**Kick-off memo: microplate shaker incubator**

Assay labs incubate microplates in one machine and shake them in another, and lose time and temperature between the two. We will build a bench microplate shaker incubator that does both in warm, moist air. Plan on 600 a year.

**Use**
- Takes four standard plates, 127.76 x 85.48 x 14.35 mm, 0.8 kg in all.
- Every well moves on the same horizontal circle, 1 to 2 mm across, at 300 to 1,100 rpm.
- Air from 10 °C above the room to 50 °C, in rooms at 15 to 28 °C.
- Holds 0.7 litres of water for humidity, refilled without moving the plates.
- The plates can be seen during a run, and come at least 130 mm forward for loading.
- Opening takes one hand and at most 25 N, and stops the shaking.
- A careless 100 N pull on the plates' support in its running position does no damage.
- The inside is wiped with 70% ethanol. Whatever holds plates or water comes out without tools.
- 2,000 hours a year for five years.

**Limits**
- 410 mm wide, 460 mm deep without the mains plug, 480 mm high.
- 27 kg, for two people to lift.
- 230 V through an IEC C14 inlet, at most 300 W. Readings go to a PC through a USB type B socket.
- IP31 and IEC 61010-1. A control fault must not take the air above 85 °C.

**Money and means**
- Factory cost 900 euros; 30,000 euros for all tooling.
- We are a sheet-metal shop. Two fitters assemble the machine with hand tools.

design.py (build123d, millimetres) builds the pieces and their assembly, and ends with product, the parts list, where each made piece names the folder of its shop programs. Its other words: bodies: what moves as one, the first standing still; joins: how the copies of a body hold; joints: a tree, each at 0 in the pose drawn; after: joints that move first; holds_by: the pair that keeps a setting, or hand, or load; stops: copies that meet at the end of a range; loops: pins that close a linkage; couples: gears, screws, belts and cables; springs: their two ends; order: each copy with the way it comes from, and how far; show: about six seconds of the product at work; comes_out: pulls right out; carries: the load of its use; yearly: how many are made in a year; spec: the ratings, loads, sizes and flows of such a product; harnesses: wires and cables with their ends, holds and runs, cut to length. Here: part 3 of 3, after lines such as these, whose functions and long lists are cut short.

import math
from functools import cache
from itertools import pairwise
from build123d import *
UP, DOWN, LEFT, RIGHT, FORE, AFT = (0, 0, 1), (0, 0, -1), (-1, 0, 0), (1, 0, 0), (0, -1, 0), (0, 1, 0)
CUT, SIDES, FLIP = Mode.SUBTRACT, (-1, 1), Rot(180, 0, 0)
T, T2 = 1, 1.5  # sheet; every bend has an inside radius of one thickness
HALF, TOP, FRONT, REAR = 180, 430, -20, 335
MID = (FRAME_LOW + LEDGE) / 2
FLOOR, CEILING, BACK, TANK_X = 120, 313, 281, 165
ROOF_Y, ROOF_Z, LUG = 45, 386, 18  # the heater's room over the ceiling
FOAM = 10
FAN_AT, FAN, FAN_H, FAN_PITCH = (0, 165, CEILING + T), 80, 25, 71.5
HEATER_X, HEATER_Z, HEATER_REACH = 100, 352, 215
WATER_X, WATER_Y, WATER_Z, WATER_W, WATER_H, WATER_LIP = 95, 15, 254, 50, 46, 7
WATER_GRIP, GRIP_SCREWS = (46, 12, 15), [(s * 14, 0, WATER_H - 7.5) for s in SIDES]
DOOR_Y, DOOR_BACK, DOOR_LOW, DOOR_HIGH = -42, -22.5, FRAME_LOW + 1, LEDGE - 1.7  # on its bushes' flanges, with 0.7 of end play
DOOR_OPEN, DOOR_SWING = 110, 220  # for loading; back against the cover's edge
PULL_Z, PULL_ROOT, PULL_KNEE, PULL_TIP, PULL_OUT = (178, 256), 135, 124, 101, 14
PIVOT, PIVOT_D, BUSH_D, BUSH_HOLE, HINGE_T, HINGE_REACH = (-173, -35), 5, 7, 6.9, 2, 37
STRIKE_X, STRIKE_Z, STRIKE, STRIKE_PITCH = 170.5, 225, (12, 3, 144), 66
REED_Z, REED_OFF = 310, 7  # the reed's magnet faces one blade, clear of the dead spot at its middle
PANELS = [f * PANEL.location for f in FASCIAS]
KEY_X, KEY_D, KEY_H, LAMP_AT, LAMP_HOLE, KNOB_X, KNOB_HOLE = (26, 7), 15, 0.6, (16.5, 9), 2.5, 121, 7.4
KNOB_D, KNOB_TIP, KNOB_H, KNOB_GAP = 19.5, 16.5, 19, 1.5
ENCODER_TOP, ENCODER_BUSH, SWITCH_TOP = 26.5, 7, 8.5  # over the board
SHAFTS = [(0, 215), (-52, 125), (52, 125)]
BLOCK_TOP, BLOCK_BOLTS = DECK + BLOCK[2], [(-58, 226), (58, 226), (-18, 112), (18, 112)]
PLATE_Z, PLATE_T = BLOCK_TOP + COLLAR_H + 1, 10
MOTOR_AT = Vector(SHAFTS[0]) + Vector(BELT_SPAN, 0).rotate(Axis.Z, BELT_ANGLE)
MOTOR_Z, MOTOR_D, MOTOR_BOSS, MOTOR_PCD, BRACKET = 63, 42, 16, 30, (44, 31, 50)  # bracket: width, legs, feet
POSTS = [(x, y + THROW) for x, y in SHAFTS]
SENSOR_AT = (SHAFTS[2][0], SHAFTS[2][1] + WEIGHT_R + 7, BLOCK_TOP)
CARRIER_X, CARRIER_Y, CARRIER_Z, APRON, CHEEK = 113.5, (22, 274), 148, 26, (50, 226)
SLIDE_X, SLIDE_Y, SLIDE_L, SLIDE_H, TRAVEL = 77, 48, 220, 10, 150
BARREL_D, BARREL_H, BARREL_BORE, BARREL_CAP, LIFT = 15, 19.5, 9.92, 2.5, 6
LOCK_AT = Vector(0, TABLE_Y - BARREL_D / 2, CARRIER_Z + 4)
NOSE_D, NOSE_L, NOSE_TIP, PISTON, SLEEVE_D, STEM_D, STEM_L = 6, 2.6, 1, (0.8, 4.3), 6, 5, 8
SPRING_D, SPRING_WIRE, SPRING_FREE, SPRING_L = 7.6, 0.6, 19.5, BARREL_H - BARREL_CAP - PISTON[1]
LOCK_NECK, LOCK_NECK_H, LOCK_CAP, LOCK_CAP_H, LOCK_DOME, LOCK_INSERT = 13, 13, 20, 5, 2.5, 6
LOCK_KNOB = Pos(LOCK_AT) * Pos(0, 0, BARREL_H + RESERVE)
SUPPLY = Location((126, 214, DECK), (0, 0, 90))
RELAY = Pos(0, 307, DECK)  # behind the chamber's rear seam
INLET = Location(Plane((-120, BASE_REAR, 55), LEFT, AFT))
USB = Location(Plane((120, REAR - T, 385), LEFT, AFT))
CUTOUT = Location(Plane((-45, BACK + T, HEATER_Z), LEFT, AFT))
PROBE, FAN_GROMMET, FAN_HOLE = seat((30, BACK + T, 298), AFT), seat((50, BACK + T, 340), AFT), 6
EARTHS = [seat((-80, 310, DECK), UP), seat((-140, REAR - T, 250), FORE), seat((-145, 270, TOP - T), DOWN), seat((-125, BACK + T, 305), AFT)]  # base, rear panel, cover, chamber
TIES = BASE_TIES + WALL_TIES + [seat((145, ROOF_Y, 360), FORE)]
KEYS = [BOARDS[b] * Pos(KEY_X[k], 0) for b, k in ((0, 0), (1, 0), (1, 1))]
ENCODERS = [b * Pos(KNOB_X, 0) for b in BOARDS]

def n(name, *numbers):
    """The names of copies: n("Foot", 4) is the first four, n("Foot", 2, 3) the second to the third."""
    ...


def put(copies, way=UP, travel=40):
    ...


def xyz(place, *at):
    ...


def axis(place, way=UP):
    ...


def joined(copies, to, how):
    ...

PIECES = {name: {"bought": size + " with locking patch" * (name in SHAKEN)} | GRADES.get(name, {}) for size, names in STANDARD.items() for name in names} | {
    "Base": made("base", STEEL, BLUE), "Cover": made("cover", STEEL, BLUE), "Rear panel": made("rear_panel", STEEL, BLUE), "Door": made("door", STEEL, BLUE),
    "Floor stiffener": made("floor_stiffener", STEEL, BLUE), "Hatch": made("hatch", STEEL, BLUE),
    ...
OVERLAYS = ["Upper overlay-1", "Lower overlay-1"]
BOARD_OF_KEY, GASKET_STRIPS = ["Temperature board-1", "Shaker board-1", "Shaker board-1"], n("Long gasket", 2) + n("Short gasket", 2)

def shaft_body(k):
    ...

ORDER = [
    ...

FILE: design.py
    put("Hatch-1", LEFT), put(n("Hatch screw", 4), LEFT), put(["Reset plug-1", "Cord plug-1"], AFT),
]


def tie(k, along, after=None):
    return {"tie": f"Tie mount-{k}", "at": xyz(TIES[k - 1], 0, 0, 8), "along": along} | ({"after": after} if after else {})


def tape(on, at, along):
    return {"by": "tape", "on": on, "at": at, "along": along, "after": SCREWED_DOWN}


def end(on, by, at, out, **more):
    return {"on": on, "by": by, "at": at, "out": out} | more


def header(board, number):
    return {"board": f"{board} board-1", "ref": f"J{number}"}


def terminals(*numbers):
    """The supply's screws: 1 L, 2 N, 3 earth, 4 minus, 5 plus."""
    pins = {str(k): xyz(SUPPLY, 49.5, 9.5 * (3 - k), 14) for k in numbers}
    return end("Power supply-1", "screw", xyz(SUPPLY, 49.5, 9.5 * (3 - sum(numbers) / len(numbers)), 14), AFT, pins=pins)


def earth_ring(stud, k, out, **more):
    return end(stud, "ring M4", xyz(EARTHS[k - 1], 0, 0, 1.3), out, row=axis(EARTHS[k - 1]), **more)


def relay_side(s):
    """The load's screws are on the left, the control's on the right."""
    return end("Relay-1", "fork M4", xyz(RELAY, s * 22, 0, 23), (s, 0, 0), row=UP, pins={"1": xyz(RELAY, s * 22, -14, 23), "2": xyz(RELAY, s * 22, 14, 23)})


def heater_tab(s, **more):
    return end("Heater-1", "spade 6.3", [s * HEATER_X, BACK + 17, HEATER_Z], AFT, **more)


def cutout_tab(s, **more):
    return end("Thermal cut-out-1", "spade 6.3", xyz(CUTOUT, 0, s * 5.5, 16), AFT, **more)


SCREWED_DOWN, ROOF_LANE, WALL_LANE = "Chamber screw-4", ROOF_Z + FOAM + 3, BACK + T + FOAM + 3
LIVE, NEUTRAL, EARTH = (f"0.75 mm2 silicone {colour}" for colour in ("brown", "blue", "green-yellow"))
HARNESSES = [
    {"name": "Mains", "after": "Inlet screw-2",
     "ends": {"inlet": end("Inlet-1", "spade 4.8", xyz(INLET, 0, 3, -27), FORE, pins={"L": xyz(INLET, -7, 3, -27), "N": xyz(INLET, 7, 3, -27), "E": xyz(INLET, 0, 7, -27)}),
              "stud": earth_ring("Earth stud-1", 1, FORE), "supply": terminals(1, 2, 3), "relay": relay_side(-1),
              "chamber": earth_ring("Chamber stud-1", 4, UP, after=SCREWED_DOWN), "rear": earth_ring("Earth stud-2", 2, UP), "cover": earth_ring("Earth stud-3", 3, AFT),
              "cut-out": cutout_tab(-1, after=SCREWED_DOWN), "heater": heater_tab(1, after=SCREWED_DOWN)},
     "holds": {"a": tie(1, RIGHT), "b": tie(2, RIGHT), "c": tie(3, RIGHT), "d": tie(11, UP, SCREWED_DOWN), "e": tie(12, UP, SCREWED_DOWN), "f": tie(13, RIGHT, SCREWED_DOWN),
               "tape": tape("Back insulation-1", [-15, WALL_LANE, 210], UP), "g": tape("Back wall-1", [-155, BACK + 3, 365], UP)},
     "runs": [["inlet", 75, [-125, 268, 28], "a", 42, "b", 116, "c", 80, "supply"], ["a", 48, "stud"], ["b", 75, "relay"],
              ["b", 135, [-35, 275, 50], [-15, 292, 95], "d", 90, "tape", 94, "e", 100, "f", 100, "heater"], ["e", 75, "cut-out"], ["e", 140, "chamber"],
              ["chamber", 145, "rear"], ["chamber", 65, "g", 430, [-162, 298, 385], [-165, 312, 340], [-165, 312, 270], [-157, 318, 255], [-152, 322, 280], [-150, 318, 400], "cover"]],  # a loop lets the cover lift clear
     "wires": [["L", "inlet.L", "supply.1", LIVE, 0.3], ["L", "inlet.L", "relay.1", LIVE, 0.9], ["L switched", "relay.2", "cut-out.1", LIVE, 0.9],
               ["N", "inlet.N", "supply.2", NEUTRAL, 0.3], ["N", "inlet.N", "heater.1", NEUTRAL, 0.9],
               ["PE", "inlet.E", "stud.1", EARTH], ["PE", "stud.1", "supply.3", EARTH], ["PE", "stud.1", "chamber.1", EARTH],
               ["PE", "chamber.1", "rear.1", EARTH], ["PE", "chamber.1", "cover.1", EARTH]]},
    {"name": "Heater link", "after": SCREWED_DOWN, "ends": {"cut-out": cutout_tab(1), "heater": heater_tab(-1)}, "runs": [["cut-out", 75, "heater"]],
     "wires": [["L heater", "cut-out.1", "heater.1", LIVE, 0.9]]},
    {"name": "Motor lead", "after": "Inlet screw-2",
     "ends": {"motor": end("Motor-1", "lead", xyz(Pos(MOTOR_AT), 0, -MOTOR_D / 2, MOTOR_Z + 32), FORE), "board": header("Shaker", 2)},
     "holds": {"a": tie(7, FORE), "b": tie(6, RIGHT)}, "runs": [{"via": ["motor", 115, "a", 120, "b", 135, "board"], "cover": "sleeve"}],
     "wires": [[net, f"motor.{k}", f"board.{k}", f"AWG24 {colour}", amps] for k, (net, colour, amps) in enumerate((("+24V", "red", 0.8), ("GND", "black", 0.8), ("PWM", "blue", 0.01), ("TACHO", "yellow", 0.01)), 1)]},
    {"name": "Sensor lead", "after": "Inlet screw-2",
     "ends": {"sensor": end("Speed sensor-1", "lead", xyz(Pos(SENSOR_AT), 5.5, 0, 8), RIGHT), "board": header("Shaker", 5)},
     "holds": {"a": tie(8, FORE)}, "runs": [{"via": ["sensor", 100, [88, 148, 42], "a", 145, "board"], "cover": "sleeve"}],
     "wires": [[net, f"sensor.{k}", f"board.{k}", f"AWG26 {colour}", 0.01] for k, (net, colour) in enumerate((("+5V", "red"), ("PULSE", "white"), ("GND", "black")), 1)]},
    {"name": "Control loom", "after": "Inlet screw-2",  # the leads of fan, probe and USB socket come with their units and are tied in later
     "ends": {"power": header("Shaker", 1), "link": header("Shaker", 3), "heat": header("Shaker", 4), "supply": terminals(4, 5), "relay": relay_side(1),
              "upper": header("Temperature", 1), "fan plug": header("Temperature", 2) | {"fitted_in_place": True}, "probe plug": header("Temperature", 3), "USB plug": header("Temperature", 4),
              "fan": end("Fan frame-1", "lead", xyz(Pos(FAN_AT), 25, FAN / 2, FAN_H - 5), AFT, after=SCREWED_DOWN), "probe": end("Probe-1", "lead", xyz(PROBE, 0, 0, 10), AFT, after=SCREWED_DOWN),
              "USB": end("USB socket-1", "lead", xyz(USB, 0, 0, -20), FORE)},
     "holds": {"a": tie(4, RIGHT), "b": tie(9, AFT), "c": tie(10, AFT), "d": tie(5, LEFT),
               "e": tie(14, UP, SCREWED_DOWN), "f": tie(15, UP, SCREWED_DOWN), "g": tie(16, UP, SCREWED_DOWN), "h": tie(17, RIGHT, SCREWED_DOWN),
               "tape": tape("Back insulation-1", [150, WALL_LANE, 210], UP), "i": tape("Top insulation-1", [135, 215, ROOF_LANE], FORE), "j": tape("Top insulation-1", [80, 85, ROOF_LANE], FORE)},
     "runs": [["power", 125, "a"], ["link", 110, "a"], ["heat", 100, "a", 115, "b", 130, "c", 135, "d", 85, "relay"], ["c", 75, "supply"],
              ["c", 105, "e", 90, "tape", 94, "f", 73, "g", 125, [150, BACK, 414], "i", 148, "j", 150, "upper"],
              ["fan", 150, xyz(FAN_GROMMET), "h", 100, "g"], ["probe", 85, "h"], ["USB", 150, [125, BACK, 414], "i"], ["j", 145, "fan plug"], ["j", 145, "probe plug"], ["j", 145, "USB plug"]],
     "wires": [["+24V", "supply.5", "power.1", "AWG20 red", 1.1], ["GND", "supply.4", "power.2", "AWG20 black", 1.1], ["RELAY", "heat.1", "relay.1", "AWG22 orange", 0.01], ["GND", "heat.2", "relay.2", "AWG22 black", 0.01],
               *[[net, f"link.{k}", f"upper.{k}", f"AWG24 {colour}", 0.15] for k, (net, colour) in enumerate((("+24V", "red"), ("GND", "black"), ("HEAT", "orange"), ("DOOR", "grey")), 1)],
               ["+24V", "fan.1", "fan plug.1", "AWG26 PTFE red", 0.1], ["FAN_RETURN", "fan.2", "fan plug.2", "AWG26 PTFE black", 0.1],
               *[[net, f"probe.{k}", f"probe plug.{k}", f"AWG26 PTFE {colour}", 0.002] for k, (net, colour) in enumerate((("PROBE", "white"), ("SENSE", "red"), ("GND", "red")), 1)],
               *[[net, f"USB.{k}", f"USB plug.{k}", f"AWG26 {colour}", 0.01] for k, (net, colour) in enumerate((("USB_D-", "white"), ("USB_D+", "green"), ("GND", "black")), 1)]]},
    {"name": "Door switch lead", "after": SCREWED_DOWN,
     "ends": {"reed": end("Reed switch-1", "lead", [STRIKE_X + 1.5, FRONT + 7, REED_Z + 8], AFT), "board": header("Temperature", 5)},
     "holds": {"a": tie(18, LEFT)}, "runs": [["reed", 85, [STRIKE_X + 1.5, 8, 335], "a", 115, "board"]],
     "wires": [["DOOR", "reed.1", "board.1", "AWG26 white", 0.001], ["GND", "reed.2", "board.2", "AWG26 white", 0.001]]},
    {"name": "Cord",  # a detachable cord set; it goes on to its wall plug
     "ends": {"plug": end("Inlet-1", "C13", xyz(INLET, 0, 5, 53), AFT, drawn="Cord plug-1"), "wall": {"by": "open", "at": [-457, 370, 3], "out": (0.8, 0.6, 0)}},
     "runs": [["plug", 440, [-190, 470, 15], [-317, 456, 3], "wall"]], "cables": [{"kind": "3x0.75 mains cable", "d": 6, "from": "plug", "to": "wall", "amps": 1.1}]},
]
ACTS = [
    {"act": "door", "joint": "door", "from": 0, "to": DOOR_OPEN, "grip": "Door-1", "at": [PULL_TIP + 8, DOOR_Y - PULL_OUT, sum(PULL_Z) / 2], "hold": "Base-1",
     "by": [*n("Door magnet", 4), ["Pivot bush-1", "Pivot pin-1"]], "curve": [[0, 15], [0.3, 3], [1, 1], [5, 0.3], [DOOR_OPEN, 0.3]], "source": "worked"},
    {"act": "draw out a water tray", "joint": "water tray 1", "from": 0, "to": BACK - WATER_Y, "grip": "Water tray grip-1", "at": [-WATER_X, WATER_Y - WATER_GRIP[1] / 2, WATER_Z + GRIP_SCREWS[0][2]], "hold": "Base-1",
     "by": [["Water tray-1", "Water rail-1"], ["Water tray-1", "Water rail-2"], ["Water tray tail-1", "Baffle-1"], "dry friction under its weight"],
     "curve": [[0, 1.4], [5, 1.1], [130, 1.1], [200, 3.6], [BACK - WATER_Y, 3.6]], "source": "worked"},
    {"act": "lift the platform's lock", "joint": "lock", "from": 0, "to": LIFT, "grip": "Lock knob-1", "at": xyz(LOCK_KNOB, 0, 0, LOCK_NECK_H), "hold": "Base-1",
     "by": ["Lock spring-1", "the greased taper's grip in its seat"], "curve": [[0, 8], [0.3, 5.2], [LIFT, 9.4]], "source": "worked"},
    {"act": "drawer", "joint": "platform", "from": 0, "to": TRAVEL, "grip": "Lock knob-1", "at": xyz(LOCK_KNOB, 0, 0, LOCK_NECK_H), "hold": "Base-1",
     "by": ["grease", "the ball slides' preload"], "curve": [[0, 5], [5, 3.5], [TRAVEL - 2, 3.5], [TRAVEL, 8]], "source": "worked"},
    {"act": "lift", "mate": "SBS plate", "from": 0, "to": 20, "hold": "Mat-1", "by": ["its weight"], "curve": [[0, 0.8], [20, 0.8]], "source": "worked"},
    *[act for k, panel in enumerate(PANELS, 1) for act in (
        {"act": "key press", "joint": f"knob {k}.slide", "from": 0, "to": 0.5, "grip": f"Knob-{k}", "at": xyz(panel, KNOB_X, 0, KNOB_GAP + KNOB_H), "hold": "Base-1",
         "by": ["the dome of the encoder's switch"], "curve": [[0, 1], [0.3, 5], [0.45, 2.5], [0.5, 5]], "source": "worked"},
        {"act": "knob detent", "joint": f"knob {k}.turn", "from": 0, "to": 36, "grip": f"Knob-{k}", "at": xyz(panel, KNOB_X, 0, KNOB_GAP + KNOB_H / 2), "hold": "Base-1",
         "by": ["the encoder's detents"], "curve": [[0, 3], [4.5, 12], [13.5, -4], [18, 3], [22.5, 12], [31.5, -4], [36, 3]], "source": "worked"})],
    {"act": "key press", "joint": "key 2", "from": 0, "to": 0.25, "grip": "Switch button-2", "at": xyz(KEYS[1], 0, 0, SWITCH_TOP), "hold": "Base-1",
     "by": ["the switch's dome", "the overlay's pillow"], "curve": [[0, 1.3], [0.15, 4], [0.22, 3.8], [0.25, 4.9]], "source": "worked"},  # the finger presses on the pillow
]

product = {
    "name": "Microplate shaker incubator",
    "yearly": 600,
    "pieces": PIECES,
    "bodies": {
        "cabinet": [],
        "door": ["Door-1", "Pane-1", *n("Pane boss", 4), *n("Pane washer", 4), *n("Pane screw", 4), *GASKET_STRIPS, "Magnet bar-1", *n("Bar screw", 3), *n("Door magnet", 5), *n("Pivot bush", 2)],
        "rotor": ["Motor shaft-1", "Motor pulley-1", "Motor set screw-1"],
        "crank": [*shaft_body(1), "Shaft pulley-1", "Set screw-4"], "left crank": shaft_body(2), "right crank": shaft_body(3),
        "carrier": ["Drive plate-1", "Carrier-1", "Lock catch-1", *n("Post bearing outer", 3), *n("Keeper washer", 7, 12), *n("Keeper screw", 7, 12),
                    *n("Pillar", 4), *n("Pillar screw", 4), *n("Slide fixed rail", 2), *n("Carrier screw", 4)],
        "platform": ["Table-1", "Tray-1", *n("Tray stud", 2), *n("Tray nut", 2), "Mat-1", "Lock barrel-1", "Lock bush-1", "Lock gusset-1", "Lock spring-1",
                     *n("Slide moving rail", 2), *n("Table standoff", 4), *n("Table screw", 4)],
        "lock": ["Lock pin-1", "Lock knob-1", "Lock insert-1"],
        "fan": ["Fan rotor-1"],
        **{f"water tray {k}": [f"Water tray-{k}", f"Water tray grip-{k}", f"Water tray end-{k}", f"Water tray tail-{k}", *n("Grip seal", 2 * k - 1, 2 * k), *n("Grip screw", 2 * k - 1, 2 * k)] for k in (1, 2)},
        **{f"knob {k}": [f"Knob-{k}", f"Encoder shaft-{k}"] for k in (1, 2)},
        **{f"key {k}": [f"Switch button-{k}"] for k in (1, 2, 3)},
    },
    "joins": [
        # clinch nuts and standoffs are squeezed in until the sheet flows into their undercut
        *joined(n("Base nut", 14) + n("Foot nut", 4) + n("Inlet nut", 2), "Base-1", "press"), *joined(n("Rear nut", 2), "Rear panel-1", "press"),
        *joined(n("Frame nut", 12) + n("Strike nut", 3), "Front frame-1", "press"), *joined(n("Tank nut", 3), "Tank-1", "press"), *joined(n("Roof nut", 3), "Roof-1", "press"),
        *joined(n("Wall nut", 2) + n("Cut-out nut", 2), "Back wall-1", "press"), *joined(n("Baffle nut", 8), "Baffle-1", "press"),
        *joined(n("Table standoff", 4), "Table-1", "press"), *joined(n("Pivot bush", 2), "Door-1", "press"), ["Lock bush-1", "Lock barrel-1", "press"],
        *joined(["Front frame-1", "Roof-1"], "Tank-1", "weld"), *joined(n("Water tray end", 2) + n("Water tray tail", 2), 2 * n("Water tray", 2), "weld"),  # TIG
        *joined(["Lock barrel-1", "Lock gusset-1"], "Table-1", "weld"), ["Lock catch-1", "Carrier-1", "weld"], *joined(n("Floor stiffener", 2), "Base-1", "weld"),  # TIG
        *joined(n("Pivot pin", 2), n("Hinge plate", 2), "weld"),  # plug welds
        *joined(n("Water rail", 4), "Baffle-1", "weld"),  # spot welds
        *joined(n("Pane boss", 4), "Door-1", "weld"), *joined(n("Earth stud", 3), ["Base-1", "Rear panel-1", "Cover-1"], "weld"), ["Chamber stud-1", "Back wall-1", "weld"], *joined(n("Tray stud", 2), "Tray-1", "weld"),  # stud welds
        *joined(GASKET_STRIPS, "Pane-1", "glue"), *joined(OVERLAYS, n("Fascia", 2), "glue"), *joined(n("Display filter", 2), OVERLAYS, "glue"), ["Reed switch-1", "Front frame-1", "glue"],
        *joined(n("Side insulation", 2) + ["Floor insulation-1"], "Tank-1", "glue"), *joined(["Top insulation-1", "Tie mount-18"], "Roof-1", "glue"),
        *joined(["Back insulation-1", *n("Tie mount", 11, 17)], "Back wall-1", "glue"), *joined(n("Tie mount", 10), "Base-1", "glue"),
        *joined(n("Fascia insert", 8), sorted(4 * n("Fascia", 2)), "press"), ["Lock insert-1", "Lock knob-1", "press"],  # knurled, and melted into a smaller hole
        *joined(n("Knob", 2), n("Encoder shaft", 2), "press"),
        *joined(n("Switch body", 3), BOARD_OF_KEY, "solder"), *joined(n("Encoder body", 2), BOARD_OF_KEY, "solder"), *joined(["Temperature display LEDs-1", "Speed display LEDs-1"], BOARD_OF_KEY, "solder"),
        *joined(n("Main bearing outer", 6), "Drive block-1", "press"), *joined(n("Main bearing inner", 6), sorted(2 * n("Eccentric", 3)), "press"),  # the k5 journals are drawn at 12
        *joined(n("Post bearing outer", 3), "Drive plate-1", "press"), ["Mat-1", "Tray-1", "rests"],
        *joined(["Tank-1", "Roof-1", "Thermal cut-out-1"], "Back wall-1", "glue"), ["Roof-1", "Front frame-1", "glue"],  # silicone sealant in the laps and reliefs keeps water and vapour in the chamber
        ["Lock insert-1", "Lock pin-1", "glue"],  # thread locker
        ["Cord plug-1", "Inlet-1", "press"],  # its spring contacts hold it, and it pulls out by hand
    ],

    "joints": [
        {"name": "door", "type": "hinge", "on": "cabinet", "moves": "door", "at": [*PIVOT, MID], "axis": DOWN, "range": [0, DOOR_SWING], "holds_by": ["Door magnet-1", "Strike-1"]},  # one of four magnets
        {"name": "motor", "type": "hinge", "on": "cabinet", "moves": "rotor", "at": [MOTOR_AT.X, MOTOR_AT.Y, MOTOR_Z], "axis": UP},
        *[{"name": name, "type": "hinge", "on": "cabinet", "moves": name, "at": [*p, BLOCK_TOP], "axis": UP} for name, p in zip(("crank", "left crank", "right crank"), SHAFTS)],
        {"name": "orbit", "type": "hinge", "on": "crank", "moves": "carrier", "at": [*POSTS[0], PLATE_Z], "axis": UP},
        {"name": "platform", "type": "slide", "on": "carrier", "moves": "platform", "at": [0, SLIDE_Y, CARRIER_Z + SLIDE_H / 2], "axis": FORE, "range": [0, TRAVEL],
         "after": {"door": DOOR_OPEN, "lock": LIFT}, "holds_by": ["Lock pin-1", "Lock catch-1"]},
        {"name": "lock", "type": "slide", "on": "platform", "moves": "lock", "at": list(LOCK_AT), "axis": UP, "range": [0, LIFT]},  # the round pin can also turn
        {"name": "fan", "type": "hinge", "on": "cabinet", "moves": "fan", "at": FAN_AT, "axis": UP},
        *[{"name": f"water tray {k}", "type": "slide", "on": "cabinet", "moves": f"water tray {k}", "at": [s * WATER_X, WATER_Y, WATER_Z + WATER_H], "axis": FORE, "range": [0, BACK - WATER_Y],
           "comes_out": True, "after": {"door": DOOR_OPEN}} for k, s in enumerate(SIDES, 1)],
        *[{"name": f"knob {k}", "type": "turn-slide", "on": "cabinet", "moves": f"knob {k}", "at": xyz(p), "axis": axis(p, DOWN), "range": [0, 0.5]} for k, p in enumerate(ENCODERS, 1)],
        *[{"name": f"key {k}", "type": "slide", "on": "cabinet", "moves": f"key {k}", "at": xyz(p), "axis": axis(p, DOWN), "range": [0, 0.25]} for k, p in enumerate(KEYS, 1)],
    ],
    "loops": [{"between": ["carrier", name], "at": [*p, PLATE_Z], "axis": UP} for name, p in zip(("left crank", "right crank"), POSTS[1:])],
    "couples": [{"follows": "crank", "drive": "motor", "between": ["Shaft pulley-1", "Motor pulley-1"], "belt": "Belt-1"}],
    "stops": [{"joint": "door", "at": 0, "between": ["Magnet bar-1", "Strike-1"]}, {"joint": "door", "at": DOOR_SWING, "between": ["Door-1", "Cover-1"]},
              {"joint": "lock", "at": 0, "between": ["Lock pin-1", "Lock catch-1"]}, {"joint": "lock", "at": LIFT, "between": ["Lock pin-1", "Lock barrel-1"]}],
    "springs": [{"copy": "Lock spring-1", "from": ["lock", xyz(Pos(LOCK_AT), 0, 0, PISTON[1])], "to": ["platform", xyz(Pos(LOCK_AT), 0, 0, PISTON[1] + SPRING_L)]}],
    "order": ORDER,
    "harnesses": HARNESSES,
    "spec": {"size": [361, 405, 430], "grams": 22500, "volts": 230, "watts": 250, "ip": 31, "rpm": 1250, "range_c": [5, 60], "hot": {"Heater-1": 360},  # the sheath at full power; its ends are unheated
             "wetted": [*n("Water tray", 2), *n("Water tray end", 2), *n("Water tray tail", 2), "Tank-1", *n("Floor boot", 4), "Tray-1", "Mat-1"], "meets": ["water", "ethanol"], "acts": ACTS},
    "carries": [{"on": ["Mat-1"], "newtons": 10}],
    "show": [{"light": True, "seconds": 0.3}, {"move": {"motor": 4320, "fan": 2880}, "seconds": 1.6, "steady": True}, {"move": {"door": DOOR_OPEN}, "seconds": 1},
             {"move": {"lock": LIFT}, "seconds": 0.3}, {"move": {"platform": TRAVEL}, "seconds": 0.9}, {"move": {"platform": 0}, "seconds": 0.8},
             {"move": {"lock": 0}, "seconds": 0.3}, {"move": {"door": 0}, "seconds": 0.8}],
}
